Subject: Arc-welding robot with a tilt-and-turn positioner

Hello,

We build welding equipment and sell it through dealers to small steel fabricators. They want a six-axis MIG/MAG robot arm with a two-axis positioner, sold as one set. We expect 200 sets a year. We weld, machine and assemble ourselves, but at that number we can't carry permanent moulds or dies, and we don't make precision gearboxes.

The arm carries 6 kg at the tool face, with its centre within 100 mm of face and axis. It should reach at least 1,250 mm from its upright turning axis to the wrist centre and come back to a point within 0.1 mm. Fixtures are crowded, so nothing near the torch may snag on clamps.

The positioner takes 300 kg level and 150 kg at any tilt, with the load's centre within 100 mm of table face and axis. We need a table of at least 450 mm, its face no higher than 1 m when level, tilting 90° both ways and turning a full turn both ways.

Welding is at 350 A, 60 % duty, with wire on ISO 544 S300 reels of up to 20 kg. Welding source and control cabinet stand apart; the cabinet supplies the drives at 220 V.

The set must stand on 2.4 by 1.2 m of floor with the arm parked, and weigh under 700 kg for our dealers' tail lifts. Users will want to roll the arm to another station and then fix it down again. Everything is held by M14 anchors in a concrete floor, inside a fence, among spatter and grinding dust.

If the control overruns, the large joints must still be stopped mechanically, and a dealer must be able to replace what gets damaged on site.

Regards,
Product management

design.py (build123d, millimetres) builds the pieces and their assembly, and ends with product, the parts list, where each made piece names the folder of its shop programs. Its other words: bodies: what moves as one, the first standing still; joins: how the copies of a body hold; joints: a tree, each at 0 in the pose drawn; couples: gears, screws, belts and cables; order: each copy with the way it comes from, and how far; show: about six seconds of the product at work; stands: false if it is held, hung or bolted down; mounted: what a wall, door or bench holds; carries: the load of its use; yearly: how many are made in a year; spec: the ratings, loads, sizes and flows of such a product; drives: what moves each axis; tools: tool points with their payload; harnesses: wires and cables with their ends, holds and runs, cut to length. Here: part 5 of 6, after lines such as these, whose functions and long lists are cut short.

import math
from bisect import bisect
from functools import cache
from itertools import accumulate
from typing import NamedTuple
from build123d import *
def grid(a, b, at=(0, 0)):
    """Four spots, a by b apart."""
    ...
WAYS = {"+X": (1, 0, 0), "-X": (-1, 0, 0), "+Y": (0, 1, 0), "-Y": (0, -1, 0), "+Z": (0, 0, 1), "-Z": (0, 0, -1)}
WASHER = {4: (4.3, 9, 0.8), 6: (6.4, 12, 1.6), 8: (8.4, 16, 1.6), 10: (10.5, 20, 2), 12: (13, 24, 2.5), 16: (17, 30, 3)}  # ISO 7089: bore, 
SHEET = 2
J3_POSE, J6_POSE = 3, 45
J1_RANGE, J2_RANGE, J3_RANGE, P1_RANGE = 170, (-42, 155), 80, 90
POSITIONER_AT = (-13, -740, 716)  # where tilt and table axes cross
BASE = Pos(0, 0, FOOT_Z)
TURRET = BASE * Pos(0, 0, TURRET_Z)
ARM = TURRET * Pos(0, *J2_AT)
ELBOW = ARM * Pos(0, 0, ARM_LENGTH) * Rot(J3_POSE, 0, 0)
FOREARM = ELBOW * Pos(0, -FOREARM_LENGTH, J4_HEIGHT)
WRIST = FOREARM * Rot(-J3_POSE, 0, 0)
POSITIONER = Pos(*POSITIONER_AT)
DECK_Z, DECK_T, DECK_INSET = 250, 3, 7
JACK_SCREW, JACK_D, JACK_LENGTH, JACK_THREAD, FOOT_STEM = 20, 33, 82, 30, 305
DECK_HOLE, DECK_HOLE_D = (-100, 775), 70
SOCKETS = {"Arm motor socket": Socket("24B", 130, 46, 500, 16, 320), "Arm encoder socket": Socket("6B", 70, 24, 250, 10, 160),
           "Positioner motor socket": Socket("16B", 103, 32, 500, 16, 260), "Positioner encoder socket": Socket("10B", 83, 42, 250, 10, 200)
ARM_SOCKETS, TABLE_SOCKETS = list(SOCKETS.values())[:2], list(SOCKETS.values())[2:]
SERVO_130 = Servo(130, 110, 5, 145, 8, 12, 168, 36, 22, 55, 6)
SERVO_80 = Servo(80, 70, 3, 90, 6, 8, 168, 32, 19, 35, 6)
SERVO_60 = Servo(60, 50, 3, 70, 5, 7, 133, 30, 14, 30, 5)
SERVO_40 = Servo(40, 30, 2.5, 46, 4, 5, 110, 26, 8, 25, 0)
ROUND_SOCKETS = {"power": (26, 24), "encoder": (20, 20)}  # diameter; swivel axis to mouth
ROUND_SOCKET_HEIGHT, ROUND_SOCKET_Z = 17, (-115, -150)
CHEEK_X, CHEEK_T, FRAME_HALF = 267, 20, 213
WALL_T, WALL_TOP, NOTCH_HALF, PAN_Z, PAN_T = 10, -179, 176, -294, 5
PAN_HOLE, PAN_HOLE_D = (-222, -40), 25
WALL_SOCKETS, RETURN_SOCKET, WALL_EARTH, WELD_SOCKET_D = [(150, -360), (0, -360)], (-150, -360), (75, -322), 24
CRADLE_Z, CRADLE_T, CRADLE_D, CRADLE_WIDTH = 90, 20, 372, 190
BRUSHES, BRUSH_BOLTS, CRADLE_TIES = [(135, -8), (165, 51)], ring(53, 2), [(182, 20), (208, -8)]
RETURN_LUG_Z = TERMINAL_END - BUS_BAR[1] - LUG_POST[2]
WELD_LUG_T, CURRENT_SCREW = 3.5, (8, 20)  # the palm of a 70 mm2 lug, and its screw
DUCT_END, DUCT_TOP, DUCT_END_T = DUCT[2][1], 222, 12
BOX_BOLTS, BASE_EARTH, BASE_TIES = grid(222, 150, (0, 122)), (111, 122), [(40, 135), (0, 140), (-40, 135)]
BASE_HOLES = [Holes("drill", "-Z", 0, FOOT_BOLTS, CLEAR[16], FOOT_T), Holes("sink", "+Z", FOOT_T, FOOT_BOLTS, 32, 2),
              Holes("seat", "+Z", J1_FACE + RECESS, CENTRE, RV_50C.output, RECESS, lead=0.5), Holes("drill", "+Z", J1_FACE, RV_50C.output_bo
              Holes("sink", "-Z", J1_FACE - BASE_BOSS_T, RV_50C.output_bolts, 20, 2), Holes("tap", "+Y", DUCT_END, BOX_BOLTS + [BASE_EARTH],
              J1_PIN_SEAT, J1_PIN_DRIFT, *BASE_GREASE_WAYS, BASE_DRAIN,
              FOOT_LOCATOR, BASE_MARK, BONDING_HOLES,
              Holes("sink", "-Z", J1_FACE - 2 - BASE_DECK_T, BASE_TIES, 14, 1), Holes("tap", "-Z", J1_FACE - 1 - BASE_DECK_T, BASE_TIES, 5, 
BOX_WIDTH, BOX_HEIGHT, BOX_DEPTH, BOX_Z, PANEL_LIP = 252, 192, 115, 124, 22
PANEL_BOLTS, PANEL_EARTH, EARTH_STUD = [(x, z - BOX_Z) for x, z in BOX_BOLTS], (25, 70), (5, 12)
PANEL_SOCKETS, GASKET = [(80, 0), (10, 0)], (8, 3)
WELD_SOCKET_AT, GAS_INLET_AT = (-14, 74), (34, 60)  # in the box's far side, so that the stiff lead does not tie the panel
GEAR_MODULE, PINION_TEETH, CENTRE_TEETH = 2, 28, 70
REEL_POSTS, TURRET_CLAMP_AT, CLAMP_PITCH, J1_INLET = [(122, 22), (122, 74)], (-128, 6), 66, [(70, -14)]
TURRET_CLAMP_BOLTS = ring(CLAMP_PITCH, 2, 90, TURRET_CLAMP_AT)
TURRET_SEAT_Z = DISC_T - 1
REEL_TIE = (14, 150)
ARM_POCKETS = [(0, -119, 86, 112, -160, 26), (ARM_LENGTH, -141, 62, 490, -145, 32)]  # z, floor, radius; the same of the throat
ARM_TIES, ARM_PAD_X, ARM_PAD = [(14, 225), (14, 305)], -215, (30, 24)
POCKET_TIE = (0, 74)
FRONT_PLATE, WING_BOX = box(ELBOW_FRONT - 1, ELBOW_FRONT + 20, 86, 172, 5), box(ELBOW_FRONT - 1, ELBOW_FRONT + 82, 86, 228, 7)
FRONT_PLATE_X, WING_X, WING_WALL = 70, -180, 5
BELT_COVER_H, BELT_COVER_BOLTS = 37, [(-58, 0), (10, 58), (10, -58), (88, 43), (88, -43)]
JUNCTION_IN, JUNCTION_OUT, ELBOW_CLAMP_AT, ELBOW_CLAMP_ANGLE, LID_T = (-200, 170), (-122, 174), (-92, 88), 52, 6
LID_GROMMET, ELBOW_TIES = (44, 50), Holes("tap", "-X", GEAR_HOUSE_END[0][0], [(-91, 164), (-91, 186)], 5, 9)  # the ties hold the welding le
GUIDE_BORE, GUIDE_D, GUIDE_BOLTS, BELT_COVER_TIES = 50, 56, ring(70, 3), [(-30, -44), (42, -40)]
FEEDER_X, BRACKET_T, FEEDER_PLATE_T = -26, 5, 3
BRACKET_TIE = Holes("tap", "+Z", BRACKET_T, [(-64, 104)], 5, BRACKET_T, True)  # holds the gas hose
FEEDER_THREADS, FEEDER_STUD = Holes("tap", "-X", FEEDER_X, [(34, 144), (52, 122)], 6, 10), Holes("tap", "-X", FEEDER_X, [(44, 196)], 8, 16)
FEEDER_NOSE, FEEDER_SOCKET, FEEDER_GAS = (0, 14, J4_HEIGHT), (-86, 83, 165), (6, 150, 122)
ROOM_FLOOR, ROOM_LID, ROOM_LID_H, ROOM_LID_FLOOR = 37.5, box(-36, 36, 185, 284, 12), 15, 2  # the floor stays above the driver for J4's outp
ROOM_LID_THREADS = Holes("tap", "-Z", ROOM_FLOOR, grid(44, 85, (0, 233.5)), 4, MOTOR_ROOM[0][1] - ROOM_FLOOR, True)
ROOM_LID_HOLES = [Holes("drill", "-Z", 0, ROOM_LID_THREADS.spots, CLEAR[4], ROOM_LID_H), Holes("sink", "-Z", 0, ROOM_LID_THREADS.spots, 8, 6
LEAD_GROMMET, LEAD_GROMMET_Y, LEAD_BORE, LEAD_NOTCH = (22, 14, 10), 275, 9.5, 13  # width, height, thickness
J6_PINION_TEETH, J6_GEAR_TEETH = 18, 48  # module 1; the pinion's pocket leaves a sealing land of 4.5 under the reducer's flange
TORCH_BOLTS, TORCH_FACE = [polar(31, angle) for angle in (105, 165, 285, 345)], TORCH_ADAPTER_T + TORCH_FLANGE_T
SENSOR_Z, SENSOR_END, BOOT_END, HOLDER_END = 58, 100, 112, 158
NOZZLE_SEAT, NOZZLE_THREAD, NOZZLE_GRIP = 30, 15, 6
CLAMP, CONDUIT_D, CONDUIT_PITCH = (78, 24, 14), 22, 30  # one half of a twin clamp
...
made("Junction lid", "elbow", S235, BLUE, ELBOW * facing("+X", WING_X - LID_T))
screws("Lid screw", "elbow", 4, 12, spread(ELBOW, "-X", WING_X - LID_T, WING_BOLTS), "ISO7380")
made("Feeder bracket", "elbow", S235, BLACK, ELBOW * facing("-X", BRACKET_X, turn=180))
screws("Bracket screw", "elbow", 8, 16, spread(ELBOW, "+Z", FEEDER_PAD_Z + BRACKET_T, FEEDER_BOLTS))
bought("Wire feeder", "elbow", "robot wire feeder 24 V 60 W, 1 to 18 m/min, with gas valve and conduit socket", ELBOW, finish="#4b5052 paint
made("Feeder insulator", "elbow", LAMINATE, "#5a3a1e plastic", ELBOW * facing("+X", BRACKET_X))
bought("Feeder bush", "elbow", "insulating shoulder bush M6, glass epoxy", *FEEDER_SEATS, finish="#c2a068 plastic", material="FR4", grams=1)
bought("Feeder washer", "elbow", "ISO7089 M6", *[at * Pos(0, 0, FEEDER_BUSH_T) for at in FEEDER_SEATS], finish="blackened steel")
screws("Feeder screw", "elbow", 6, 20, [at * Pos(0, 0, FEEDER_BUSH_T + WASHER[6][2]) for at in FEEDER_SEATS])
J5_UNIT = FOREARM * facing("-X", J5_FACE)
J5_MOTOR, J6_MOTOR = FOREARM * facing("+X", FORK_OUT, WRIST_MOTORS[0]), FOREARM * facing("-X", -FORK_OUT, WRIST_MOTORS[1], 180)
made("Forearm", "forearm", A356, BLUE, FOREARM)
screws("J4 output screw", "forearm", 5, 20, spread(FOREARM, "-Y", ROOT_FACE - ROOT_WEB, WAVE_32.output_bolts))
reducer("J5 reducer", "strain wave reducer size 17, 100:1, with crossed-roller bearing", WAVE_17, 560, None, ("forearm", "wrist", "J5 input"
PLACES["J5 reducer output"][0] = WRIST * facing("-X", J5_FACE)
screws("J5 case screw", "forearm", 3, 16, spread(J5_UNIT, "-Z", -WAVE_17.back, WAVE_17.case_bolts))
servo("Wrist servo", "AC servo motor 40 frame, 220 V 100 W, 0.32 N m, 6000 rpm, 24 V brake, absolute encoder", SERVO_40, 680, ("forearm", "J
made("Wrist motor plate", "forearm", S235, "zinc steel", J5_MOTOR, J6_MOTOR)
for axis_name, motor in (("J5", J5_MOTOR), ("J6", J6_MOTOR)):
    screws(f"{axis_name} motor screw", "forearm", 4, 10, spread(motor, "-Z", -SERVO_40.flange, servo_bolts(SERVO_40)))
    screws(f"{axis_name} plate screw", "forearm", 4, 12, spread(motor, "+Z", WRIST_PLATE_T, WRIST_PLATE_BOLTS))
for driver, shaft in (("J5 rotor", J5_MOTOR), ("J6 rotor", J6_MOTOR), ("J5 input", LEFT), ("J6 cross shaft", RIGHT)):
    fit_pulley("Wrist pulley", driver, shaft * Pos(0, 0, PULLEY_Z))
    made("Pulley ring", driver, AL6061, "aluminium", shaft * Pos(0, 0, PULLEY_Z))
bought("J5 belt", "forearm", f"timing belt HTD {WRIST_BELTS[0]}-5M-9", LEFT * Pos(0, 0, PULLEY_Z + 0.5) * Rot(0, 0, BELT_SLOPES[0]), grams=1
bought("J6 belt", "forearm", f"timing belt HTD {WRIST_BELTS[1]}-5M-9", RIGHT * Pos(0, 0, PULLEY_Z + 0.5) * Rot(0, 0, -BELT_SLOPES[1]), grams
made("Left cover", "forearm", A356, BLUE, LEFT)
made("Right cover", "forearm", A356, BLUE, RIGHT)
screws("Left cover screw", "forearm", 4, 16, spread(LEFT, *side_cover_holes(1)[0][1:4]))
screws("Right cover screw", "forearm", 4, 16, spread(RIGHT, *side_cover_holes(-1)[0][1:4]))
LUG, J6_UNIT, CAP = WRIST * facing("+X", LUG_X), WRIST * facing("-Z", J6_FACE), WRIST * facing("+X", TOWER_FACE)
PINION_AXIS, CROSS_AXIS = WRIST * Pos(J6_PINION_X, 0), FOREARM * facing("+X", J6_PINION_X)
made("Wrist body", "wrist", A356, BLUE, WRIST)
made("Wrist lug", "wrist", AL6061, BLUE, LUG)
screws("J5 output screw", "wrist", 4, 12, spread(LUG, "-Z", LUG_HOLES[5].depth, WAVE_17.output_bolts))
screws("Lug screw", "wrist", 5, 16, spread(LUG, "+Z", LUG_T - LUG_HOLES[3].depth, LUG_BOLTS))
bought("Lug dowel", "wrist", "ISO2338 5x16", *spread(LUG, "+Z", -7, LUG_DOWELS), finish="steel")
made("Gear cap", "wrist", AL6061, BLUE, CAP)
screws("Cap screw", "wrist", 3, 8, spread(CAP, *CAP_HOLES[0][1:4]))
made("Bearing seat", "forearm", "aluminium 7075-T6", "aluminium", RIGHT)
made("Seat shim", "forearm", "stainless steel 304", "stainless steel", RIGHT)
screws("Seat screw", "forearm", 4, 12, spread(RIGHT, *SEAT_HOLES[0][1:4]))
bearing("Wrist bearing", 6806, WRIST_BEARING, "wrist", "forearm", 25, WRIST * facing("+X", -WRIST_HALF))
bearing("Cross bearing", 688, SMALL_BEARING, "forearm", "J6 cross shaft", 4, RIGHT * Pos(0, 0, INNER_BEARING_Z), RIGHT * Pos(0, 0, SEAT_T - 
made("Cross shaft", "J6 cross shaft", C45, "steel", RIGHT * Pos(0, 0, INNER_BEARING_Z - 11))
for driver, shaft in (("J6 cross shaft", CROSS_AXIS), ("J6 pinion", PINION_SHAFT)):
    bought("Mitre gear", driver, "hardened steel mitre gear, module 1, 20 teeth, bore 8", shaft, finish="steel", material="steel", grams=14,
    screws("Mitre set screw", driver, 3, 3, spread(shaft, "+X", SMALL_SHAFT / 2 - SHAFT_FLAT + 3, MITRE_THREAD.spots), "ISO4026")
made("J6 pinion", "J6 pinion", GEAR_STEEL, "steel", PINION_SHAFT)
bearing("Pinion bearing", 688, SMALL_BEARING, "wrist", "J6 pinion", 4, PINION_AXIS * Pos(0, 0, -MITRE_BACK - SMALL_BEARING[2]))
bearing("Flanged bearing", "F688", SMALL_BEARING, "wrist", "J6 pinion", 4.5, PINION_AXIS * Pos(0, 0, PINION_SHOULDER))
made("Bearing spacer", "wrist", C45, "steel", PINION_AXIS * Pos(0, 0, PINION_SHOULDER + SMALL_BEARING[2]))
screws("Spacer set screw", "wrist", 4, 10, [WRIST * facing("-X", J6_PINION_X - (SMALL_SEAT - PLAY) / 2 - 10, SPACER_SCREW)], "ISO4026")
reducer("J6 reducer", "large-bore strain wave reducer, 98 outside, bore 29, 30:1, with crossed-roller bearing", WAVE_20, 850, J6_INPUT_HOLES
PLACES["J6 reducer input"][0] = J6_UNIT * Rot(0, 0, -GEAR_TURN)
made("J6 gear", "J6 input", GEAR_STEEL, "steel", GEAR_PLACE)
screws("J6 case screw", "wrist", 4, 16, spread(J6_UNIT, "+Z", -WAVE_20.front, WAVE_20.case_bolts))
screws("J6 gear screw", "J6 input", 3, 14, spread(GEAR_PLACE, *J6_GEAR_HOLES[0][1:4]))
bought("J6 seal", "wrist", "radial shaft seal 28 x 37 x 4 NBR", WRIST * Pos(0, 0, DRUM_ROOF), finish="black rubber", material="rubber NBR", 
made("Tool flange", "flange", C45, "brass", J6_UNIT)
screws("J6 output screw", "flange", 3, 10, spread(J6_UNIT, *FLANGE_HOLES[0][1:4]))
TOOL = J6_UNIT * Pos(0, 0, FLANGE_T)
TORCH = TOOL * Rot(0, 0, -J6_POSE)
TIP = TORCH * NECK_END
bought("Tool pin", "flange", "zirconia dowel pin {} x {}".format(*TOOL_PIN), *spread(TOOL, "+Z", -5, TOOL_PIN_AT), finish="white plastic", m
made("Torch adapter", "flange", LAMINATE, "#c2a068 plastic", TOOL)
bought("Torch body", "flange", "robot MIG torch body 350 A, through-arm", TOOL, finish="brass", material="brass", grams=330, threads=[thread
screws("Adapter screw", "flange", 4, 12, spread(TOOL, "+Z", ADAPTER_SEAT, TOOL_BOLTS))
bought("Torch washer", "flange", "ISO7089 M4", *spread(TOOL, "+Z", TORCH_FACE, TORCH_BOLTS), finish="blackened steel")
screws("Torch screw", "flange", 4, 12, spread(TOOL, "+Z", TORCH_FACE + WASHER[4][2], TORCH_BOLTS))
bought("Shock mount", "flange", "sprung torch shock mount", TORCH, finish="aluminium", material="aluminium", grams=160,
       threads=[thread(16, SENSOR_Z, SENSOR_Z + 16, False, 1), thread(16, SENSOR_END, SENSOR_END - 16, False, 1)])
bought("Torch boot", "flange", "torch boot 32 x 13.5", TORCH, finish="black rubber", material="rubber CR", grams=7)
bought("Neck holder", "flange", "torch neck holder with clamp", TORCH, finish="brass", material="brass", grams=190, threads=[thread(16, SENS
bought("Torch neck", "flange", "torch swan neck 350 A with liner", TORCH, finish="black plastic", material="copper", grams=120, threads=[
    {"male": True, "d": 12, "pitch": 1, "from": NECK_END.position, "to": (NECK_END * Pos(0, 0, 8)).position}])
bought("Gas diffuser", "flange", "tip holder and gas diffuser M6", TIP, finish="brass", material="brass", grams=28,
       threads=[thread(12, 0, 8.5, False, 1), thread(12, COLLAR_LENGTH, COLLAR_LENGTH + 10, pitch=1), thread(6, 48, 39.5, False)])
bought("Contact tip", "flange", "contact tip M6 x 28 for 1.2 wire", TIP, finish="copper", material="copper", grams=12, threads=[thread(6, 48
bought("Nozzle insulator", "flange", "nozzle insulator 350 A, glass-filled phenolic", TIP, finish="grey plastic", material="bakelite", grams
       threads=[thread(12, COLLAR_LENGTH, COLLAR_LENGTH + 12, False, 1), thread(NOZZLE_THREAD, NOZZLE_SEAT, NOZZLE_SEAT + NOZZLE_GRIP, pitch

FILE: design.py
bought("Gas nozzle", "flange", "gas nozzle 18 x 46", TIP, finish="chrome", material="copper", grams=29, threads=[thread(NOZZLE_THREAD, NOZZLE_SEAT, NOZZLE_SEAT + NOZZLE_GRIP + 2, False, 1)])
join("clamp", "Neck holder", "Torch neck")
bought("Mount boot", "flange", "sewn torch boot of silicone-coated glass cloth, 74 to 16, with draw cords", TORCH, finish="black rubber", material="silicone", grams=50)
join("clamp", "Mount boot", "Torch body", "Torch neck")


# Cable hardware
NYLON = {"finish": "black plastic", "material": "PA6"}
CLAMPS = [("turret", TURRET * facing("+Z", TURRET_SEAT_Z + PILLAR[2], TURRET_CLAMP_AT, 90)), ("elbow", ELBOW * facing("-X", WING_X - LID_T, ELBOW_CLAMP_AT, -ELBOW_CLAMP_ANGLE))]
for holder, seat in CLAMPS:
    made("Clamp half", holder, ACETAL, "#7d8ca3 plastic", seat, seat * facing("-Z", 2 * CLAMP[2]))
    screws("Clamp screw", holder, 5, 35, spread(seat, "+Z", 2 * CLAMP[2], CLAMP_HOLES[0].spots))
BASE_PILLARS, CRADLE_PILLARS = spread(BASE, *BASE_HOLES[-1][1:4]), spread(POSITIONER, "-Z", CRADLE_Z, CRADLE_TIES[:1])
RETURN_PILLAR = POSITIONER * facing("-Z", CRADLE_Z, CRADLE_TIES[1])
ARM_PILLARS = [ARM * facing("-X", ARM_POCKETS[0][1] + 1, POCKET_TIE, 90)]
for holder, seats in (("frame", BASE_PILLARS), ("turret", spread(TURRET, "+Z", TURRET_SEAT_Z, TURRET_CLAMP_BOLTS)), ("cradle", CRADLE_PILLARS), ("lower arm", ARM_PILLARS)):
    bought("Pillar", holder, "hexagon spacer M5 x 55, male and female", *seats, finish="zinc steel", material="steel", grams=23, threads=pillar_threads(*PILLAR))
bought("Long pillar", "cradle", "hexagon spacer M5 x 70, male and female", RETURN_PILLAR, finish="zinc steel", material="steel", grams=46, threads=pillar_threads(*LONG_PILLAR))
for holder, seats in (("frame", [at * Pos(0, 0, PILLAR[2]) * Rot(0, 0, 90) for at in BASE_PILLARS]), ("turret", [REEL_SIDE * facing("-Z", 0, REEL_TIE, -90)]),
                      ("elbow", spread(ELBOW_REAR, "+Z", BELT_COVER_H, BELT_COVER_TIES)), ("elbow", spread(ELBOW, *ELBOW_TIES[1:4])[:1]),
                      ("frame", [POSITIONER * facing("-Z", PAN_Z - PAN_T, PAN_HOLES[0].spots[0], 90)] + [IDLE_SIDE * facing("+Z", CHEEK_OUT, at, 90) for at in IDLE_CHEEK_TIES]),
                      ("cradle", [at * Pos(0, 0, PILLAR[2]) for at in CRADLE_PILLARS]),
                      ("lower arm", [at * Pos(0, 0, PILLAR[2]) for at in ARM_PILLARS] + [ARM * facing("-X", ARM_PAD_X, at, 90) for at in ARM_TIES]),
                      ("cradle", [RETURN_PILLAR * Pos(0, 0, LONG_PILLAR[2])]), ("elbow", [PLACES["Feeder bracket"][0] * facing("+Z", BRACKET_T, BRACKET_TIE.spots[0], -22)]),
                      ("elbow", spread(ELBOW, *ELBOW_TIES[1:4])[1:])):
    bought("Tie mount", holder, "cable tie mount with M5 steel stud", *seats, grams=2, threads=[thread(5, 0, -TIE_STUD)], **NYLON)
RUBBER = {"finish": "black rubber", "material": "rubber CR"}
bought("Lid grommet", "elbow", "rubber grommet for a 50 hole", ELBOW * facing("-X", WING_X, JUNCTION_IN), grams=9, **RUBBER)
bought("Junction grommet", "elbow", "rubber grommet for a 50 hole", ELBOW * facing("+Y", WING_BOX[1][0] - WING_WALL - 2, JUNCTION_OUT), grams=9, **RUBBER)
bought("Deck grommet", "frame", "rubber grommet for a 70 hole", facing("-Z", DECK_Z, DECK_HOLE), grams=18, **RUBBER)
ROOM_LID_PLACE = FOREARM * Pos(0, 0, ROOM_FLOOR - ROOM_LID_H)
LEAD_ENTRY = ROOM_LID_PLACE * facing("+Y", LEAD_GROMMET_Y, (0, (ROOM_LID_FLOOR + ROOM_LID_H) / 2))
bought("Lead grommet", "forearm", "slit block grommet {} x {} x {} for a 10 cable".format(*LEAD_GROMMET), LEAD_ENTRY, grams=3, **RUBBER)
made("Motor room lid", "forearm", AL6061, BLUE, ROOM_LID_PLACE)
screws("Room lid screw", "forearm", 4, 16, spread(ROOM_LID_PLACE, "-Z", ROOM_LID_HOLES[1].depth, ROOM_LID_THREADS.spots))
SOCKET_PLACES = spread(PANEL, "-Z", 0, PANEL_SOCKETS) + [REAR_SIDE * facing("+Z", FRAME_HALF, at, 90) for at in WALL_SOCKETS]
DIE_CAST = {"finish": "#2b2d30 paint", "material": "aluminium"}
for (name, socket), at in zip(SOCKETS.items(), SOCKET_PLACES):
    bought(name, "frame", f"heavy-duty bulkhead socket size {socket.size}, {socket.poles} poles, {socket.volts} V {socket.amps} A", at, grams=socket.grams, threads=threads(socket.lock_holes), **DIE_CAST)
    screws("Socket screw", "frame", 4, 10, spread(at, "+Z", SOCKET_FLANGE, grid(*socket.bolts)))
for name, socket, at in zip(("Motor cable hood", "Encoder cable hood"), ARM_SOCKETS, SOCKET_PLACES):
    bought(name, "frame", f"heavy-duty hood size {socket.size}, screw locking", at, grams=socket.grams + 60, **DIE_CAST)
    screws("Locking screw", "frame", 5, 16, spread(at, "+Z", SOCKET_TOP + HOOD_EAR, socket.lock_holes.spots))
WELD_SOCKETS = [BOX * facing("+X", BOX_WIDTH / 2, WELD_SOCKET_AT), REAR_SIDE * facing("+Z", FRAME_HALF, RETURN_SOCKET)]
GAS_INLET, PAN_GLAND = BOX * facing("+X", BOX_WIDTH / 2, GAS_INLET_AT), POSITIONER * facing("-Z", PAN_Z - PAN_T, PAN_HOLE)
BRASS = {"finish": "brass", "material": "brass"}
bought("Welding socket", "frame", "insulated welding panel socket 50-70, 400 A", *WELD_SOCKETS, grams=110, threads=[thread(WELD_SOCKET_D, 0, -24, pitch=1.5)], **NYLON)
bought("Welding socket nut", "frame", "lock nut M24 x 1.5", *[at * facing("-Z", -wall) for at, wall in zip(WELD_SOCKETS, (SHEET, WALL_T))],
       grams=13, threads=[thread(WELD_SOCKET_D, 0, 5, False, 1.5)], **BRASS)
bought("Gas inlet", "frame", "bulkhead push-in union for 6 hose, M12 x 1", GAS_INLET, grams=25, threads=[thread(12, 0, -16, pitch=1)], **BRASS)
bought("Gas inlet nut", "frame", "lock nut M12 x 1", GAS_INLET * facing("-Z", -SHEET), grams=7, threads=[thread(12, 0, 5, False, 1)], **BRASS)
bought("Conduit gland", "frame", "conduit gland M25 x 1.5 for 21 conduit", PAN_GLAND, grams=14, threads=[thread(PAN_HOLE_D, 0, -10, pitch=1.5)], **NYLON)
bought("Gland nut", "frame", "lock nut M25 x 1.5", PAN_GLAND * facing("-Z", -PAN_T), grams=2, threads=[thread(PAN_HOLE_D, 0, 5, False, 1.5)], finish="grey plastic", material="PA6")
current_joint("Feeder stud screw", "elbow", ELBOW * facing("-X", FEEDER_X - WELD_LUG_T, FEEDER_STUD.spots[0]))
EARTHS = [BASE * facing("+Y", DUCT_END + SHEET, BASE_EARTH), REAR_SIDE * facing("-Z", FRAME_HALF - WALL_T, WALL_EARTH), PANEL * facing("+Z", SHEET, PANEL_EARTH, 180)]  # on bare, masked spots
bought("Earth washer", "frame", "serrated lock washer DIN 6798 A 5.3", *[at * Pos(0, 0, EARTH_LUG_T) for at in EARTHS], finish="zinc steel", material="steel", grams=0.3)
screws("Earth screw", "frame", 5, 10, [at * Pos(0, 0, EARTH_LUG_T + LOCK_WASHER[2]) for at in EARTHS[:2]], finish="zinc steel")
bought("Earth nut", "frame", "ISO4032 M5", EARTHS[2] * Pos(0, 0, EARTH_LUG_T + LOCK_WASHER[2]), finish="zinc steel")
BOARD_PLACE = BOX * facing("+Y", SHEET + STANDOFF - BOX_HEIGHT / 2, BOARD_AT, 180)
bought("Board pillar", "frame", "hexagon spacer M3 x 12, female", *spread(BOARD_PLACE, "+Z", -STANDOFF, BOARD_BOLTS), finish="zinc steel", material="steel", grams=2, threads=threads(STANDOFF_THREAD))
screws("Floor screw", "frame", 3, 6, spread(BOARD_PLACE, "-Z", -STANDOFF - SHEET, BOARD_BOLTS), "ISO7380", "zinc steel")  # the spacers stand on bare, masked spots and earth the screens
made("Encoder board", "frame", "FR4", "green plastic", BOARD_PLACE)
screws("Board screw", "frame", 3, 8, spread(BOARD_PLACE, "+Z", BOARD_T, BOARD_BOLTS), finish="zinc steel")


# ---------------------------------------------------------------- axes and drives

def spot_in(frame, *local):
    """A point of this frame, in the product's."""
    return list((frame * Pos(*local)).position) if local else list(frame.position)


def way_in(frame, *local):
    return list((Vector(spot_in(frame, *(local or (0, 0, 1)))) - frame.position).normalized())


def hinge(name, carrier, moves, frame, axis=(0, 0, 1), travel=None):
    return {"name": name, "type": "hinge", "on": carrier, "moves": moves, "at": spot_in(frame), "axis": way_in(frame, *axis), **({"range": list(travel)} if travel else {})}


def spindle(body, carrier, frame):
    return hinge(body, carrier, body, frame)


def geared(follows, drive, ratio, *between, **more):
    return {"follows": follows, "drive": drive, "ratio": ratio, "between": list(between), **more}


def reduced(follows, drive, ratio, name, copy=1):
    return geared(follows, drive, ratio, f"{name} input-{copy}", f"{name} output-{copy}", unit=True)


BACK = (0, 0, -1)
J5_POSE = 90 - J3_POSE
# The ranges are the arm's own. Within them the torch and the arm can reach the positioner and the turret; the controller's interference zones keep them off.
# J1, J2, J3 and P1 meet a buffered hard stop just past each end of their range; the wrist's axes and the table have the controller's limits.
# The cross shaft runs in the forearm's bearing seat, so J5 also turns J6 (see "with"); it is listed on the wrist, about the same axis
JOINTS = [hinge("J1", "frame", "turret", J1_UNIT, BACK, (-J1_RANGE, J1_RANGE)), hinge("J2", "turret", "lower arm", J2_UNIT, BACK, J2_RANGE),
          hinge("J3", "lower arm", "elbow", J3_UNIT, BACK, (-J3_RANGE - J3_POSE, J3_RANGE - J3_POSE)), hinge("J4", "elbow", "forearm", J4_UNIT, travel=(-150, 150)),
          hinge("J5", "forearm", "wrist", J5_UNIT, BACK, (-105 - J5_POSE, 130 - J5_POSE)), hinge("J6", "wrist", "flange", J6_UNIT, travel=(-220, 220)),
          hinge("P1", "frame", "cradle", P1_UNIT, travel=(-P1_RANGE, P1_RANGE)), hinge("P2", "cradle", "table", P2_UNIT, travel=(-360, 360)),
          spindle("J1 gear", "turret", J1_UNIT), spindle("J1 rotor", "turret", J1_MOTOR), spindle("J2 rotor", "turret", J2_MOTOR), spindle("J3 rotor", "elbow", J3_MOTOR),
          spindle("J4 input", "elbow", J4_UNIT), spindle("J4 rotor", "elbow", J4_MOTOR), spindle("J5 input", "forearm", J5_UNIT), spindle("J5 rotor", "forearm", J5_MOTOR),
          spindle("J6 input", "wrist", J6_UNIT), spindle("J6 pinion", "wrist", PINION_AXIS), spindle("J6 cross shaft", "wrist", CROSS_AXIS), spindle("J6 rotor", "forearm", J6_MOTOR),
          spindle("P1 rotor", "frame", P1_MOTOR), spindle("P2 rotor", "cradle", P2_MOTOR), {**spindle("reel", "turret", SPINDLE_PLACE), "holds_by": ["Reel hub-1", "Reel axle-1"]}]
COUPLES = [reduced("J1 gear", "J1", 32.54, "J1 reducer"), geared("J1 rotor", "J1 gear", -CENTRE_TEETH / PINION_TEETH, "J1 pinion-1", "Centre gear-1"),
           reduced("J2 rotor", "J2", -129, "Large reducer"), reduced("J3 rotor", "J3", 107.66, "J3 reducer"),
           reduced("J4 input", "J4", -50, "J4 reducer"), {"follows": "J4 rotor", "drive": "J4 input", "between": ["J4 motor pulley-1", "J4 pulley-1"], "belt": "J4 belt-1"},
           reduced("J5 input", "J5", 100, "J5 reducer"), {"follows": "J5 rotor", "drive": "J5 input", "between": ["Wrist pulley-1", "Wrist pulley-3"], "belt": "J5 belt-1"},
           reduced("J6 input", "J6", -30, "J6 reducer"), geared("J6 pinion", "J6 input", J6_GEAR_TEETH / J6_PINION_TEETH, "J6 pinion-1", "J6 gear-1"),
           geared("J6 cross shaft", "J6 pinion", -1, "Mitre gear-1", "Mitre gear-2"),
           {"follows": "J6 rotor", "drive": "J6 cross shaft", "between": ["Wrist pulley-2", "Wrist pulley-4"], "belt": "J6 belt-1"},
           reduced("P1 rotor", "P1", 129, "Large reducer", 2), reduced("P2 rotor", "P2", 129, "Large reducer", 3)]
# Rated torque: motor x ratio x 0.8 (0.6 to 0.7 for belt and strain wave), or the reducer's rating where that is less.
DRIVES = [{"joint": joint, "by": [f"{motor} case-{copy}", f"{motor} rotor-{copy}"], "rated": rated, "peak": peak, "speed": speed, "brake": True, **({"with": "J5"} if joint == "J6" else {})}
          for joint, motor, copy, rated, peak, speed in (("J1", "Large servo", 1, 480, 1200, 258), ("J2", "Large servo", 2, 780, 1950, 160), ("J3", "J3 servo", 1, 206, 612, 296),
                                                         ("J4", "J4 servo", 1, 76, 210, 294), ("J5", "Wrist servo", 1, 22, 54, 294), ("J6", "Wrist servo", 2, 15, 27, 427),
                                                         ("P1", "Large servo", 3, 780, 1950, 78), ("P2", "Large servo", 4, 780, 1950, 81))]


def pose(*angles, **positioner):
    return {**{f"J{k}": angle for k, angle in enumerate(angles, 1)}, **positioner}


SHOW = [{"move": pose(21, 7, 40, -41, -61, -23, P2=-190), "seconds": 1.3},
        {"move": pose(19, 19, 41, -50, -69, -29), "seconds": 0.4},
        {"move": pose(24, 4, 59, -50, -70, -30), "seconds": 1.1, "steady": True},
        {"move": pose(P2=190), "seconds": 1.8, "steady": True},
        {"move": pose(-15, -5, 25, 30, -40, 120, P1=50, P2=90), "seconds": 1},
        {"move": pose(0, 0, 0, 0, 0, 0, P1=0, P2=0), "seconds": 0.9}]


# ---------------------------------------------------------------- order of assembly

def place_of(copy):
    name, _, number = copy.rpartition("-")
    return PLACES[name][int(number) - 1]


def put(direction, travel, *names):
    """These go in together, from that direction."""
    return [{"put": copies(*names), "from": list(direction), "travel": travel}]


def each(direction, travel, *names):
    return [step for copy in copies(*names) for step in put(direction, travel, copy)]


def fit(*names, side=1, travel=None):
    """Each piece comes along its own z axis; copies that come the same way share a step."""
    steps = []
    for name in names:
        batches = {}
        for copy in copies(name):
            batches.setdefault(tuple(round(v, 9) for v in way_in(place_of(copy), 0, 0, side)), []).append(copy)
        article = PIECES[copy.rpartition("-")[0]].get("bought", "")
        length = int(article.rpartition("x")[2]) + 4 if article.startswith("ISO") and "x" in article else 40
        steps += [step for direction, batch in batches.items() for step in put(direction, travel or length, *batch)]
    return steps


def aside(name, first, steps):
    return [{"group": name, "steps": [{"put": copies(*first)}] + steps}]


def parts(name, copy=1):
    """The parts of one bought unit."""
    return [f"{name} {part}-{copy}" for part in ("case", "brake", "encoder", "power socket", "encoder socket", "bearing", "seal", "output", "input", "rotor", "outer ring", "inner ring") if f"{name} {part}" in PIECES]


def some(name, *numbers):
    return [f"{name}-{k}" for k in numbers]


def gearbox(name, copy=1):
    """A cycloidal reducer as it comes, with its input gear packed beside it."""
    return [part for part in parts(name, copy) if " input-" not in part]


def geared_motor(axis_name, motor, gear, bolt):
    return aside(f"{axis_name} motor", motor, fit(gear, travel=60) + fit(f"Draw bolt-{bolt}", travel=70))


def from_below(drop, *names, along=0):
    """In through the front wall's notch, up into the cradle, and then along the tilt axis if need be."""
    return [{"put": copies(*names), "path": [[along, 0, 0]] * bool(along) + [[0, 0, -drop], [0, -400, 0]]}]


def wrist_pulley(k):
    ring_on = aside(f"pulley {k}", some("Wrist pulley", k), fit(f"Pulley ring-{k}", side=-1))
    return ring_on + put(way_in(place_of(f"Wrist pulley-{k}")), 30, f"@pulley {k}") + fit(f"Wrist pulley set screw-{k}")


def wrist_motor(k, axis_name, motor):
    return (aside(f"{axis_name} motor", parts("Wrist servo", k), fit(f"Wrist motor plate-{k}", f"{axis_name} motor screw") + wrist_pulley(k))
            + put(way_in(motor), 130, f"@{axis_name} motor") + fit(f"{axis_name} plate screw") + [{"put": [f"{axis_name} belt-1"], "in_place": "wound"}])


UP, DOWN, PLUS_X, MINUS_X, REARWARD, FORWARD = (WAYS[k] for k in ("+Z", "-Z", "+X", "-X", "+Y", "-Y"))
# Cap screws are class 12.9; all screws of the arm and the cradle get medium threadlocker. Flanges that close a grease room get anaerobic sealant.
ORDER = (
    aside("trolley", ["Trolley side-1"], each(UP, 80, "Trolley end", "Cross tube", "Trolley side-2", "Bed plate") + put(DOWN, 40, "Corner plate") + fit("Deck", travel=100)
          + put(UP, 100, *copies("Jack sleeve")[:4]) + put(DOWN, 60, *copies("Jack sleeve")[4:]) + put(UP, 40, "Rail post") + each(UP, 60, "Side rail", "Front rail"))
    + [{"put": ["@trolley"]}] + [step for k in (1, 2, 3, 4) for step in put(DOWN, 40, f"Castor fork-{k}", f"Castor wheel-{k}")] + fit("Castor screw")
    + [step for k, foot in enumerate(copies("Levelling foot", "Bed foot"), 1) for step in aside(f"jack {k}", [foot], put(UP, 140, f"Jack nut-{k}")) + put(DOWN, 130, f"@jack {k}")] + fit("Deck grommet", side=-1)
    + aside("column", ["Column foot"], each(UP, 40, "Column tube", "Column head")) + put(UP, 250, "@column") + fit("Column screw", "Robot plate", "Foot dowel", "Head screw")
    # base, J1 and turret
    + aside("J1 unit", parts("J1 reducer"), fit("Centre gear", "Centre gear screw") + put(UP, 30, *parts("Centre bearing")))
    + aside("sleeve", ["Cable sleeve"], fit("Sleeve liner", travel=160))
    + aside("waist", ["Turret"], fit("Stop pad", travel=10) + fit("J1 seal", side=-1, travel=80) + put(DOWN, 90, "@J1 unit") + fit("J1 case screw") + put(DOWN, 150, "@sleeve") + fit("Sleeve screw")
            + put(DOWN, 130, "Base") + fit("J1 output screw", *some("Pillar", 1, 2, 3), *some("Tie mount", 1, 2, 3), *some("Grease nipple", 1, 2), "Drain plug-1")
            + fit("J1 stop pin", travel=90) + fit("Stop buffer-1"))
    + put(UP, 60, "@waist") + fit("Foot washer", "Foot screw", "Bonding screw")
    + aside("J1 motor", parts("Large servo", 1), put(DOWN, 70, "J1 pinion") + fit("Pinion set screw")) + put(UP, 80, "@J1 motor") + fit("J1 motor screw")
    + aside("board", ["Encoder board"], put(DOWN, 15, "Board pillar") + fit("Board screw"))
    + aside("box", ["Connector box"], put(REARWARD, 110, "@board") + fit("Floor screw", "Welding socket-1", "Welding socket nut-1", "Gas inlet", "Gas inlet nut"))
    + put(REARWARD, 40, "@box") + fit("Box pillar", "Earth washer-1", "Earth screw-1")
    # J2 and lower arm
    + geared_motor("J2", parts("Large servo", 2), "Large reducer input-1", 1)
    + put(MINUS_X, 110, *gearbox("Large reducer", 1)) + fit("J2 case screw") + put(PLUS_X, 180, "@J2 motor") + fit("J2 motor screw")
    + put(MINUS_X, 40, "Lower arm") + fit("J2 output washer", "J2 output screw", "Dog screw", *some("Drain plug", 2, 3))
    # elbow
    + aside("J4 unit", parts("J4 reducer"), fit("J4 input tube", "J4 tube screw"))
    + aside("J4 motor", parts("J4 servo"), fit("J4 motor plate", "J4 motor screw", "J4 motor pulley", "J4 motor pulley set screw"))
    + geared_motor("J3", parts("J3 servo"), "J3 reducer input-1", 2)
    + aside("elbow", ["Elbow"], put(MINUS_X, 110, *gearbox("J3 reducer")) + fit("J3 case screw") + put(PLUS_X, 90, "@J3 motor")
            + fit("J3 motor screw", "Grease nipple-3") + fit("J3 stop pin", "J3 buffer", travel=60)
            + put(way_in(J4_UNIT), 210, "@J4 unit") + fit("J4 case screw") + put(way_in(ELBOW_REAR), 45, *parts("J4 bearing")) + fit("J4 key") + fit("J4 pulley", side=-1) + fit("J4 pulley set screw")
            + put(way_in(ELBOW_REAR), 150, "@J4 motor") + fit("J4 plate screw") + [{"put": ["J4 belt-1"], "in_place": "wound"}]
            + fit("Belt cover", "Belt cover screw") + fit("Guide tube", travel=210) + fit("Guide screw", "Junction grommet", *some("Tie mount", 5, 6, 7, 17)))
    + put(PLUS_X, 80, "@elbow") + fit("J3 output washer", "J3 output screw") + put(MINUS_X, 30, "Junction lid") + fit("Lid screw", "Lid grommet")
    # forearm and wrist
    + put(way_in(J4_UNIT), 30, "Forearm") + fit("J4 output screw")
    + put(PLUS_X, 50, *parts("J5 reducer")) + fit("J5 case screw") + put(MINUS_X, 20, "Wrist lug") + fit("J5 output screw")
    + aside("pinion", ["J6 pinion"], put(UP, 80, *parts("Flanged bearing")) + put(UP, 80, "Bearing spacer") + put(UP, 30, *parts("Pinion bearing")))
    + aside("J6 unit", parts("J6 reducer"), fit("J6 gear", "J6 gear screw"))
    + aside("wrist", ["Wrist body"], [{"put": ["Mitre gear-2"], "path": [[0, 0, 6], [35, 0, 0]]}] + put(DOWN, 110, "@pinion") + fit("Spacer set screw", "Mitre set screw-2", "Gear cap", "Cap screw")
            + put(MINUS_X, 20, *parts("Wrist bearing")) + put(DOWN, 50, "J6 seal") + put(DOWN, 50, "@J6 unit") + fit("J6 case screw") + fit("Tool flange", travel=70) + fit("J6 output screw"))
    + put(DOWN, 150, "@wrist") + fit("Lug dowel", "Lug screw")
    + aside("cross shaft", ["Cross shaft"], put(PLUS_X, 30, *parts("Cross bearing", 1)) + put(PLUS_X, 20, "Mitre gear-1") + fit("Mitre set screw-1"))
    + aside("seat", ["Bearing seat"], put(PLUS_X, 40, "Seat shim") + put(PLUS_X, 70, "@cross shaft") + put(MINUS_X, 40, *parts("Cross bearing", 2)))
    + put(MINUS_X, 45, "@seat") + fit("Seat screw") + wrist_pulley(3) + wrist_pulley(4) + wrist_motor(1, "J5", J5_MOTOR) + wrist_motor(2, "J6", J6_MOTOR)
    # welding gear, cables and covers
    + aside("reel holder", ["Reel arm"], fit("Guide arm") + put(PLUS_X, 30, "Reel axle", "Reel hub") + fit("Spindle screw", "Wire eyelet", "Eyelet nut", "Tie mount-4"))
    + fit("Reel post") + put(UP, 120, "@reel holder") + fit("Reel post screw", *some("Pillar", 4, 5, 7), *some("Tie mount", 12, 13, 14), *some("Clamp half", 1, 3))
    + put(way_in(ELBOW), 30, "Feeder bracket") + fit("Bracket screw", "Tie mount-16") + put(way_in(ELBOW, 0, 1, 0), 90, "Wire feeder") + put(way_in(ELBOW), 140, "Feeder insulator") + fit("Feeder bush", "Feeder washer", "Feeder screw")
    + fit(*some("Clamp half", 2, 4), side=-1) + fit("Clamp screw", "Feeder stud screw")
    + put(way_in(FOREARM, *DOWN), 100, "Lead grommet") + fit("Motor room lid", side=-1, travel=100) + fit("Room lid screw")
    + fit("Tool pin", "Torch adapter", "Adapter screw", "Torch body", "Torch washer", "Torch screw", "Shock mount") + aside("holder", ["Neck holder"], put(UP, 40, "Torch boot")) + put(DOWN, 30, "@holder")
    + put(DOWN, 180, "Mount boot") + fit("Torch neck", "Gas diffuser", "Contact tip") + fit("Nozzle insulator", "Gas nozzle", travel=90)
    + aside("panel", ["Connector panel"], fit("Earth stud", side=-1, travel=20) + fit("Panel nut", "Panel gasket", "Earth washer-3", "Earth nut", "Arm motor socket", "Arm encoder socket") + put(REARWARD, 15, *copies("Socket screw")[:8]))
    + put(REARWARD, 45, "@panel") + fit("Panel screw", "Motor cable hood", "Encoder cable hood", "Locking screw") + fit("Shoulder cover", travel=100) + fit("Shoulder cover screw", "Left cover", "Left cover screw", "Right cover", "Right cover screw")
    # positioner
    + aside("stand", ["Stand beam-1"], each(UP, 70, "Stand end", "Stand beam-2") + put(UP, 60, "Crush sleeve") + put(DOWN, 30, "Stand leg") + put(DOWN, 30, "Stand pad"))
    + aside("positioner frame", ["Drive cheek"], put(PLUS_X, 30, "Front wall", "Rear wall") + put(UP, 140, "Floor pan") + put(PLUS_X, 30, "Idle cheek") + put(DOWN, 30, "Frame shoe"))
    + aside("cradle weldment", ["Cradle plate"], put(DOWN, 30, "Cradle rib") + fit("End disc", "Stop disc"))
    + [step for k in (1, 2) for step in aside(f"brush {k}", some("Return brush", k), put(DOWN, 20, f"Brush terminal-{k}") + put(DOWN, 60, f"Brush spring-{k}"))]
    + aside("cradle", ["@cradle weldment"], fit("Drain plug-4", "Brush holder", "Holder screw") + each(UP, 90, "@brush 1", "@brush 2") + put(DOWN, 40, "Bus bar") + fit("Bus bar screw"))
    + geared_motor("P1", parts("Large servo", 3), "Large reducer input-2", 3) + geared_motor("P2", parts("Large servo", 4), "Large reducer input-3", 4)
    + [step for k in (1, 2) for step in aside(f"skirt {k}", some("Skirt trough", k), fit(f"Skirt face-{k}") + put(UP, 190, *some("Skirt side", 2 * k - 1, 2 * k))
                                                 + put(DOWN, 260, *some("Skirt wing", 2 * k - 1, 2 * k)))]
    + aside("hood", ["Hood brim"], fit("Hood wrap", "Hood face")) + aside("motor hood", ["Motor hood brim"], each(MINUS_X, 270, "Motor hood wrap", "Motor hood face"))
    + aside("positioner", ["@positioner frame"], fit("Positioner motor socket", "Positioner encoder socket") + put(REARWARD, 15, *copies("Socket screw")[8:])
            + fit("Earth washer-2", "Earth screw-2", "Welding socket-2", "Conduit gland", "Gland nut", *some("Tie mount", 8, 9, 10)) + [{"put": ["Welding socket nut-2"], "path": [[0, -30, 0], [0, 0, -130]]}]
            + fit("Stop post", *some("Stop buffer", 2, 3))
            + put(UP, 330, "@cradle") + put(MINUS_X, 60, *gearbox("Large reducer", 2)) + fit("Motor adapter-1", travel=70) + fit("P1 case screw")
            + from_below(100, "P1 output screw", along=34) + fit("Trunnion") + from_below(100, "Trunnion screw", along=-34)  # the cradle is still empty, so a straight driver reaches them
            + put(MINUS_X, 80, "@P1 motor") + fit("P1 motor screw", "Angled nipple-1") + put(PLUS_X, 40, *parts("Tilt bearing")) + fit("Bearing housing", "Housing washer", "Housing screw", "Housing dowel")
            + from_below(140, *gearbox("Large reducer", 3)) + from_below(90, "Motor adapter-2") + from_below(130, "P2 case screw") + fit("Angled nipple-2") + from_below(90, "@P2 motor")
            + [{"put": [copy], "path": [[0, 0, -45], [math.copysign(40, place_of(copy).position.X - POSITIONER_AT[0]), 0, 0], [0, -400, 0]]} for copy in copies("P2 motor screw")]
            + from_below(115, "Pillar-6", "Long pillar", "Lug post") + from_below(60, *some("Tie mount", 11, 15)) + from_below(60, "Brush screw")
            + fit("Table hub", "P2 output screw", "Drain plug-5", "Table dowel", "Table insulator") + fit("Table", "Bolt sleeve", "Table washer", "Table screw", "Table plug", "Dowel cup")
            + put(FORWARD, 260, "@skirt 1") + put(REARWARD, 260, "@skirt 2") + fit("Skirt screw") + put(PLUS_X, 100, "@hood") + fit("Hood screw")
            + put(MINUS_X, 270, "@motor hood") + fit("Motor hood screw") + put(DOWN, 60, "@stand") + fit("Shoe washer", "Shoe screw", "Shoe nut"))
    + put(FORWARD, 700, "@positioner"))

# ---------------------------------------------------------------- wiring
# The cabinet and the welding source stand apart; everything ends at the sockets of base and positioner.
# Rails:
#   U, V, W     a servo amplifier for each motor, 3 x 220 V: J1, J2, P1, P2 7.5 A (peak 22), J3 4 A (12), J4 2.8 A (8), J5, J6 1.1 A (3.3)
#   PE          2.5 mm2 from each motor socket's leading earth contact to the box, the panel and the positioner's wall; each motor has a core of its own
#   BK          24 V from the cabinet's brake relays, one output for each motor, 0.3 to 0.9 A; the stop circuit drops these and the amplifiers' safe torque off
#   +5V, GND    from the amplifiers, 0.15 A an encoder, through the encoder board, as do the RS-485 pairs
#   VBAT        3.6 V lithium cell on the encoder board, keeps the arm's turn counts; the positioner's cell is in the cabinet
#   SCREEN      each encoder cable's drain wire, from the encoder's case to the socket and on to the amplifier; the arm's are earthed at the encoder board
#   FEED, GAS   24 V from the welding source: feeder motor 2.5 A, gas valve 0.3 A
#   SHOCK       the torch mount's break contact, in the stop circuit
#   WELD, WORK  30 to 350 A at 12 to 36 V: socket, feeder, torch; back through table, brushes, bus bar and socket
ENCODER_CORES = (("+5V", "red", 0.15), ("GND", "black", 0.15), ("{}_A", "blue", 0.02), ("{}_B", "violet", 0.02), ("VBAT", "orange", 0.001), ("GND", "brown", 0.001), ("SCREEN", "clear", 0))
WELD_AMPS = 270  # r.m.s. of 350 A at 60 % duty
# The torch cable is one coaxial cable. Its front end is a threaded pin of 20, which passes the wrist's bore; the torch body is screwed onto it
# in front of the flange and drawn back to its seat, and the union nut at the feeder is closed last.
TORCH_STRANDS = 10
# copy, sizes, place, plug, phase wire, amps
MOTORS = {"J1": ("Large servo {}-1", SERVO_130, J1_MOTOR, "M23 6", 1, 7.5), "J2": ("Large servo {}-2", SERVO_130, J2_MOTOR, "M23 6", 1, 7.5),
          "J3": ("J3 servo {}-1", SERVO_80, J3_MOTOR, "Mini-Fit 2x3", 0.75, 4), "J4": ("J4 servo {}-1", SERVO_60, J4_MOTOR, "Mini-Fit 2x3", 0.5, 2.8),
          "J5": ("Wrist servo {}-1", SERVO_40, J5_MOTOR, "Micro-Fit 2x3", 0.5, 1.1), "J6": ("Wrist servo {}-2", SERVO_40, J6_MOTOR, "Micro-Fit 2x3", 0.5, 1.1),
          "P1": ("Large servo {}-3", SERVO_130, P1_MOTOR, "M23 6", 1, 7.5), "P2": ("Large servo {}-4", SERVO_130, P2_MOTOR, "M23 6", 1, 7.5)}


def end(copy, by, frame, spot, out, **more):
    return {"on": copy, "by": by, "at": spot_in(frame, *spot), "out": way_in(frame, *out), **more}


def motor_plugs(axis, power_exit=None, encoder_exit=None):
    """An exit, in the motor's frame, makes the plug an angled one."""
    copy, sizes, frame, plug = MOTORS[axis][:4]
    return {f"{axis} {name}": end(copy.format(part), by, frame, mouth, PLUS_X, keyed="numbered sleeves",
                                  row=way_in(frame, *(UP if leaves and leaves[1] else REARWARD)), **({"exit": way_in(frame, *leaves)} if leaves else {}))
            for name, part, by, mouth, leaves in zip(("power", "encoder"), ("brake", "encoder"), (plug, "Micro-Fit 2x4"), servo_sockets(sizes), (power_exit, encoder_exit))}


def round_plugs(axis, **more):
    copy, _, _, plug = MOTORS[axis][:4]
    sockets = {name: copy.format(f"{name} socket") for name in ROUND_SOCKETS}
    return {f"{axis} {name}": end(socket, by, place_of(socket), (ROUND_SOCKETS[name][1], 0, ROUND_SOCKET_HEIGHT), PLUS_X, keyed="numbered sleeves", **more)
            for (name, socket), by in zip(sockets.items(), (plug, "M17 8"))}

def insert(name, first, last):
    """These contacts of a bulkhead socket, from behind."""
    frame, middle = PLACES[name][0], (math.ceil(SOCKETS[name].poles / 4) - 1) / 2
    pins = {str(pin): spot_in(frame, 7 * ((pin - 1) % 4 - 1.5), 6 * ((pin - 1) // 4 - middle), -SOCKET_BACK) for pin in range(first, last + 1)}
    return end(f"{name}-1", "ferrule", frame, (0, 6 * ((first + last - 5) / 8 - middle), -SOCKET_BACK), DOWN, pins=pins)


def board_plugs(*axes):
    return {f"board {axis}": {"board": "Encoder board-1", "ref": axis, "keyed": "numbered sleeves"} for axis in axes}


def motor_wires(first_pin, *axes):
    wires = []
    for axis in axes:
        size, amps = MOTORS[axis][4:]
        cores = [(phase, size, colour, amps) for phase, colour in zip("UVW", ("red", "white", "black"))] + [("PE", size, "green-yellow", 0), ("BK+", 0.25, "yellow", amps / 9), ("BK-", 0.25, "grey", amps / 9)]
        wires += [["PE" if net == "PE" else f"{axis}_{net}", f"socket.{first_pin + len(wires) + k}", f"{axis} power.{k + 1}", f"{mm2} mm2 flex {colour}", load] for k, (net, mm2, colour, load) in enumerate(cores)]
    return wires


def encoder_cable(axis, source=None, first_pin=1):
    return {"kind": "7x0.14 screened robot cable, three twisted pairs and drain wire", "d": 4.2, "from": source or f"board {axis}", "to": f"{axis} encoder",
            "cores": [[net.format(axis), str(first_pin + k), str(k + 1), colour, amps] for k, (net, colour, amps) in enumerate(ENCODER_CORES)]}


def tie(number, bundle):
    frame = PLACES["Tie mount"][number - 1]
    return {"tie": f"Tie mount-{number}", "at": spot_in(frame, 0, 0, TIE_MOUNT[2] + bundle / 2), "along": way_in(frame, *PLUS_X)}


def clamp(number, side):
    frame = CLAMPS[number - 1][1]
    return {"by": f"Clamp half-{2 * number}", "at": spot_in(frame, side * CONDUIT_PITCH / 2, 0, CLAMP[2]), "along": way_in(frame, *REARWARD), "after": f"Clamp half-{2 * number}"}


def fork(frame, spot, along):
    return {"at": spot_in(frame, *spot), "along": way_in(frame, *along)}


def via(frame, *spots):
    return [spot_in(frame, *spot) for spot in spots]


def covered(cover, *run):
    return {"via": list(run), "cover": cover}


def weld_socket(number):
    return end(f"Welding socket-{number}", "screw", WELD_SOCKETS[number - 1], (0, 0, -24), DOWN)


def earth(copy, number):
    frame = EARTHS[number - 1]
    return end(copy, "ring M5", frame, (0, 0, 0), MINUS_X, row=way_in(frame))


def earth_contact(name, side):
    """One of the two earth terminals on an insert's frame, which bonds the housing and, by a leading contact, the hood."""
    return end(f"{name}-1", "ferrule", PLACES[name][0], (0, side * (SOCKETS[name].pitch / 2 - 16), -SOCKET_BACK), DOWN)


def earth_wire():
    return [["PE", "contact.1", "earth.1", "2.5 mm2 flex green-yellow", 0]]


def weld_lead(net, source, load):
    """70 mm2 as two fine-stranded cores of one length, which bear the joints' twist and bend. Each end is one 70 mm2 lug or sleeve, crimped over both."""
    return [[net, f"{source}.1", f"{load}.1", "35 mm2 silicone flex black", WELD_AMPS / 2] for _ in range(2)]


CONDUIT = "conduit 17"
FEEDER_CORES = (("FEED+", "0.5 mm2 flex brown", 2.5), ("FEED-", "0.5 mm2 flex blue", 2.5), ("GAS+", "0.25 mm2 flex orange", 0.3), ("GAS-", "0.25 mm2 flex violet", 0.3),
                ("SHOCK1", "0.25 mm2 flex pink", 0.02), ("SHOCK2", "0.25 mm2 flex white", 0.02))
TRUNK_NETS = ["+5V", "GND"] + [f"J{k}_{line}" for k in range(1, 7) for line in "AB"] + ["SCREEN"]
TRUNK_COLOURS = {"+5V": "red", "GND": "black", "A": "blue", "B": "violet", "SCREEN": "clear"}
# The leads to the connector panel have slack for it to hang aside while the cell is changed. Sleeves are silicone-coated glass, against spatter.
HARNESSES = [
    {"name": "Turret", "after": "Feeder screw-1",
     "ends": {"socket": insert("Arm motor socket", 1, 12), "contact": earth_contact("Arm motor socket", -1), "earth": earth("Connector box-1", 1), **board_plugs("J1", "J2"), **round_plugs("J1"), **round_plugs("J2")},
     "holds": {"duct": fork(BASE, (55, 250, 100), REARWARD), "base": tie(1, 12), "turret": tie(4, 12), "lobe": fork(TURRET, (15, -70, 105), FORWARD)},
     "runs": [covered("ties", "socket", 245, *via(BASE, (92, 320, 135), (85, 295, 175), (62, 285, 135)), "duct"), ["board J1", 85, "duct"], ["board J2", 80, "duct"], ["earth", 75, "duct"],
              ["contact", 245, *via(BASE, (95, 325, 180), (85, 295, 195), (62, 280, 140)), "duct"],
              covered("sleeve", "duct", 120, "base", 490, *via(BASE, (30, 55, 90), (7, 14, 170)), *via(TURRET, (12, 0, 45), (70, 10, 100)), "turret"),
              covered("sleeve", "turret", 235, *via(TURRET, (45, 5, 195), (-20, -5, 165), (-65, -8, 152)), "J1 power"), ["turret", 240, *via(TURRET, (45, 5, 205), (-20, -15, 195), (-62, -22, 187)), "J1 encoder"],
              covered("sleeve", "turret", 235, *via(TURRET, (50, 0, 205), (15, -10, 160)), "lobe"), ["lobe", 74, "J2 power"], ["lobe", 80, "J2 encoder"]],
     "wires": motor_wires(1, "J1", "J2") + earth_wire(), "cables": [encoder_cable("J1"), encoder_cable("J2")]},
    {"name": "Arm", "after": "Feeder screw-1",
     "ends": {"socket": insert("Arm motor socket", 17, 46), **board_plugs("J3", "J4", "J5", "J6"), **motor_plugs("J3", UP, UP), **motor_plugs("J4", FORWARD, FORWARD), **motor_plugs("J5", FORWARD, FORWARD),
              **motor_plugs("J6", FORWARD, FORWARD), "feeder": end("Wire feeder-1", "Mini-Fit 2x3", ELBOW, FEEDER_SOCKET, FORWARD, row=PLUS_X, keyed="numbered sleeves")},
     "holds": {"duct": fork(BASE, (10, 240, 100), REARWARD), "base": tie(2, 15), "turret": clamp(1, -1), "shoulder": tie(12, CONDUIT_D), "elbow": clamp(2, -1),
               "junction": tie(17, 16), "cover": tie(5, 14), "case": tie(6, 10), "forearm": {"by": "Lead grommet-1", "at": spot_in(LEAD_ENTRY), "along": way_in(LEAD_ENTRY), "after": "Lead grommet-1"}},
     "runs": [covered("ties", "socket", 260, *via(BASE, (70, 325, 150), (10, 335, 165), (-15, 310, 140), (5, 275, 105)), "duct"), *[[f"board {axis}", 100, "duct"] for axis in ("J3", "J4", "J5", "J6")],
              covered("braid", "duct", 100, "base", 535, *via(BASE, (5, 50, 78), (12, -6, 170)), *via(TURRET, (0, -12, 45), (-50, -10, 92)), "turret"),
              covered(CONDUIT, "turret", 390, *via(TURRET, (-215, -15, 80), (-250, -80, 100), (-235, -145, 160)), "shoulder",
                      664, *via(ARM, (-178, 0, 170), (-180, -8, 440), (-205, -10, 550), (-215, -30, 630)), "elbow"),
              covered("braid", "elbow", 330, *via(ELBOW, (-212, -170, 145), (-182, -205, 176), (-135, -190, 186)), "junction", 112, "cover", 74, "case"), covered("sleeve", "junction", 178, "feeder"),
              covered("sleeve", "case", 270, *via(ELBOW, (70, -28, 185), (60, -10, 110), (45, 40, 35), (55, 64, -5)), "J3 power"), ["case", 282, *via(ELBOW, (72, -24, 185), (64, -5, 110), (55, 45, 45), (80, 64, 16)), "J3 encoder"],
              covered("sleeve", "case", 170, *via(ELBOW, (70, -40, 224), (72, -70, 232), (68, -130, 228), (80, -162, 226)), "J4 power"),
              ["case", 208, *via(ELBOW, (66, -40, 228), (64, -70, 234), (64, -165, 224), (78, -196, 220)), "J4 encoder"],
              covered("sleeve", "cover", 372, *via(ELBOW, (10, -15, 195), (5, -60, 187), (0, -250, 187)), "forearm"),
              *[covered("sleeve", "forearm", length, plug) for length, plug in ((90, "J5 power"), (92, "J5 encoder"), (60, "J6 power"), (66, "J6 encoder"))]],
     "wires": motor_wires(17, "J3", "J4", "J5", "J6") + [[net, f"socket.{41 + k}", f"feeder.{k + 1}", wire, amps] for k, (net, wire, amps) in enumerate(FEEDER_CORES)],
     "cables": [encoder_cable(axis) for axis in ("J3", "J4", "J5", "J6")]},
    {"name": "Welding", "after": "Feeder screw-1",
     "ends": {"socket": weld_socket(1), "inlet": end("Gas inlet-1", "fitting", GAS_INLET, (0, 0, -16), DOWN), "valve": end("Wire feeder-1", "fitting", ELBOW, FEEDER_GAS, REARWARD),
              "stud": end("Wire feeder-1", "ring M8", ELBOW, (FEEDER_X, *FEEDER_STUD.spots[0]), FORWARD, row=MINUS_X)},
     "holds": {"duct": fork(BASE, (-30, 232, 108), REARWARD), "base": tie(3, 19), "turret": clamp(1, 1), "shoulder": tie(13, CONDUIT_D), "arm": tie(14, CONDUIT_D),
               "elbow": clamp(2, 1), "junction": tie(7, 19), "feeder": tie(16, 6)},
     "runs": [["socket", 156, "duct"], ["inlet", 158, "duct"],
              covered("braid", "duct", 100, "base", 670, *via(BASE, (-60, 70, 62), (-70, 0, 35), (-40, -45, 55), (-18, -25, 115), (-11, -3, 170)), *via(TURRET, (-10, 10, 45), (-55, 15, 92)), "turret",
                      725, *via(TURRET, (-195, 35, 60), (-205, 35, -5), (-215, -20, -45), (-235, -90, 5), (-245, -130, 140), (-236, -145, 300)), "shoulder", 81, "arm",
                      446, *via(ARM, (-238, 22, 450), (-235, 18, 560), (-222, -5, 645)), "elbow", 325, *via(ELBOW, (-225, -160, 160), (-182, -196, 163), (-135, -185, 165)), "junction"),
              ["junction", 160, "stud"], ["junction", 190, "feeder", 500, *via(ELBOW, (-50, 250, 170), (-5, 340, 170), (25, 260, 145)), "valve"]],
     "wires": weld_lead("WELD", "socket", "stud"), "cables": [{"kind": "blue PU hose 6x4", "d": 6, "from": "inlet", "to": "valve"}]},
    {"name": "Torch cable", "after": "Feeder screw-1",
     "ends": {"feeder": end("Wire feeder-1", "mould", ELBOW, FEEDER_NOSE, FORWARD), "torch": end("Torch body-1", "mould", TOOL, (0, 0, -2), DOWN)},
     "runs": [covered("sleeve", "feeder", 765, *via(FOREARM, (0, 330, -10), (0, 220, -36), (0, 110, -10), (0, 30, 0), (0, 0, -35)), *via(WRIST, (0, 0, -60)), "torch")],
     "wires": [["WELD", f"feeder.{k}", f"torch.{k}", "4 mm2 silicone flex black", WELD_AMPS / TORCH_STRANDS] for k in range(3, 3 + TORCH_STRANDS)]
     + [[net, f"feeder.{k}", f"torch.{k}", wire, amps] for k, (net, wire, amps) in enumerate(FEEDER_CORES[-2:], 1)],
     "cables": [{"kind": "gas hose 6x4 with the wire's liner", "d": 6, "from": "feeder", "to": "torch"}]},
    {"name": "Shock switch", "after": "Shock mount-1",
     "ends": {"body": end("Torch body-1", "mould", TORCH, (-15, 0, TORCH_FACE + 5), UP), "switch": end("Shock mount-1", "mould", TORCH, (-28, 0, SENSOR_Z + 8), DOWN)},
     "runs": [["body", 49, "switch"]], "cables": [{"kind": "black sensor cable 2x0.25", "d": 4.5, "from": "body", "to": "switch", "amps": 0.02}]},
    {"name": "Touch sense", "after": "Torch boot-1",
     "ends": {"switch": end("Shock mount-1", "mould", TORCH, (-28, 0, SENSOR_Z + 26), UP), "holder": end("Neck holder-1", "mould", TORCH, (-14, 0, HOLDER_END - 18), (-1, 0, -1))},
     "runs": [["switch", 62, "holder"]], "cables": [{"kind": "black sensor cable 2x0.25", "d": 4.5, "from": "switch", "to": "holder", "amps": 0.02}]},
    {"name": "Panel bond", "after": "Arm encoder socket-1",
     "ends": {"contact": earth_contact("Arm motor socket", 1), "earth": earth("Connector panel-1", 3)}, "runs": [["contact", 160, *via(BASE, (55, 350, 90), (48, 365, 160)), "earth"]], "wires": earth_wire()},
    {"name": "Encoder trunk", "after": "Feeder screw-1",
     "ends": {"socket": insert("Arm encoder socket", 1, len(TRUNK_NETS)), "board": {"board": "Encoder board-1", "ref": "J7"}}, "runs": [["board", 220, *via(BASE, (68, 318, 150), (40, 310, 195), (10, 312, 165)), "socket"]],
     "cables": [{"kind": "15x0.25 screened cable, seven twisted pairs and drain wire", "d": 7, "from": "board", "to": "socket",
                 "cores": [[net, str(k), str(k), TRUNK_COLOURS[net.rpartition("_")[2]], 0.9 if k < 3 else 0.02] for k, net in enumerate(TRUNK_NETS, 1)]}]},
    *[{"name": name, "ends": {"hood": {**end(f"{socket}-1", f"heavy-duty {SOCKETS[socket].poles}", PLACES[socket][0], (0, 0, HOOD_TOP), UP), "drawn": f"{name} hood-1", "amps": SOCKETS[socket].amps},
                              "cabinet": {"by": "open", "at": [DECK_HOLE[0] + aside_by, DECK_HOLE[1], DECK_Z - 60], "out": UP}},
       "runs": [["hood", length, *spots, "cabinet"]], "cables": [{"kind": kind, "d": d, "from": "hood", "to": "cabinet", "amps": amps}]}
      for name, socket, kind, d, amps, aside_by, length, spots in (("Motor cable", "Arm motor socket", "black 43-core motor cable", 20, 7.5, 12, 848, ([78, 530, 830], [50, 625, 640], [-20, 690, 440])),
                                                                   ("Encoder cable", "Arm encoder socket", "black screened encoder cable", 14, 0.9, -12, 868, ([15, 580, 850], [15, 685, 650], [-55, 740, 430])))],
    {"name": "Positioner", "after": "Table screw-1",
     "ends": {"socket": insert("Positioner motor socket", 1, 12), "contact": earth_contact("Positioner motor socket", 1), "earth": earth("Rear wall-1", 2), "signals": insert("Positioner encoder socket", 1, 2 * len(ENCODER_CORES)),
              **round_plugs("P1", fitted_in_place=True), **round_plugs("P2")},
     "holds": {"pan": tie(8, 13), "gland": {"by": "Conduit gland-1", "at": spot_in(PAN_GLAND), "along": UP}, "window": fork(POSITIONER, (-320, -15, -171), MINUS_X), "cheek": tie(10, 10), "cradle": tie(11, 10)},
     "runs": [covered("sleeve", "socket", 195, "pan"), ["signals", 150, "pan"], ["earth", 190, *via(POSITIONER, (-45, 170, -335), (-60, 115, -320)), "pan"], ["contact", 175, "pan"],
              covered("braid", "pan", 290, *via(POSITIONER, (-120, -20, -360), (-200, -40, -365)), "gland"),
              covered("grey conduit 17", "gland", 201, *via(POSITIONER, (-230, -30, -200)), "window"), covered("sleeve", "window", 125, "P1 power"), ["window", 155, "P1 encoder"],
              covered("braid", "pan", 535, *via(POSITIONER, (0, 0, -335), (280, 12, -325), (315, 25, -285)), "cheek"),
              covered("sleeve", "cheek", 398, *via(POSITIONER, (348, 18, -70), (310, 10, 0), (240, 10, 0)), "cradle"),
              covered("sleeve", "cradle", 185, *via(POSITIONER, (110, 40, 5), (72, 80, -5)), "P2 power"), ["cradle", 190, *via(POSITIONER, (110, 40, -10), (80, 78, -45)), "P2 encoder"]],
     "wires": motor_wires(1, "P1", "P2") + earth_wire(), "cables": [encoder_cable("P1", "signals"), encoder_cable("P2", "signals", 1 + len(ENCODER_CORES))]},
    {"name": "Work return", "after": "Table screw-1",
     "ends": {"socket": weld_socket(2), "brush": end("Lug post-1", "ring M8", BRUSH_PLACES[0], (0, 0, RETURN_LUG_Z), PLUS_X, row=DOWN)}, "holds": {"cheek": tie(9, 13), "cradle": tie(15, 13)},
     "runs": [["socket", 450, *via(POSITIONER, (180, 30, -365), (280, -10, -338), (325, -25, -285)), "cheek"],
              covered("sleeve", "cheek", 348, *via(POSITIONER, (342, -15, -75), (312, -8, 0), (240, -8, 3)), "cradle"), ["cradle", 61, "brush"]],
     "wires": weld_lead("WORK", "socket", "brush")},
]


if __name__ == "__main__":
    trolley_side = make_trolley_side()
    trolley_end = make_trolley_end()
    cross_tube = make_cross_tube()
    corner_plate = make_corner_plate()
    jack_sleeve = make_jack_sleeve()
    rail_post = make_rail_post()
    side_rail = make_side_rail()
    castor_fork = make_castor_fork()
    castor_wheel = make_castor_wheel()
    levelling_foot = make_levelling_foot()
    bed_foot = make_bed_foot()
    jack_nut = make_nut(JACK_SCREW)
    stand_pad = make_stand_pad()
    stand_leg = make_stand_leg()
    stand_beam = make_stand_beam()
    stand_end = make_stand_end()
    crush_sleeve = make_crush_sleeve()
    frame_shoe = make_frame_shoe()
    shoe_washer = make_washer(*WASHER[12])
    shoe_nut = make_nut(12)
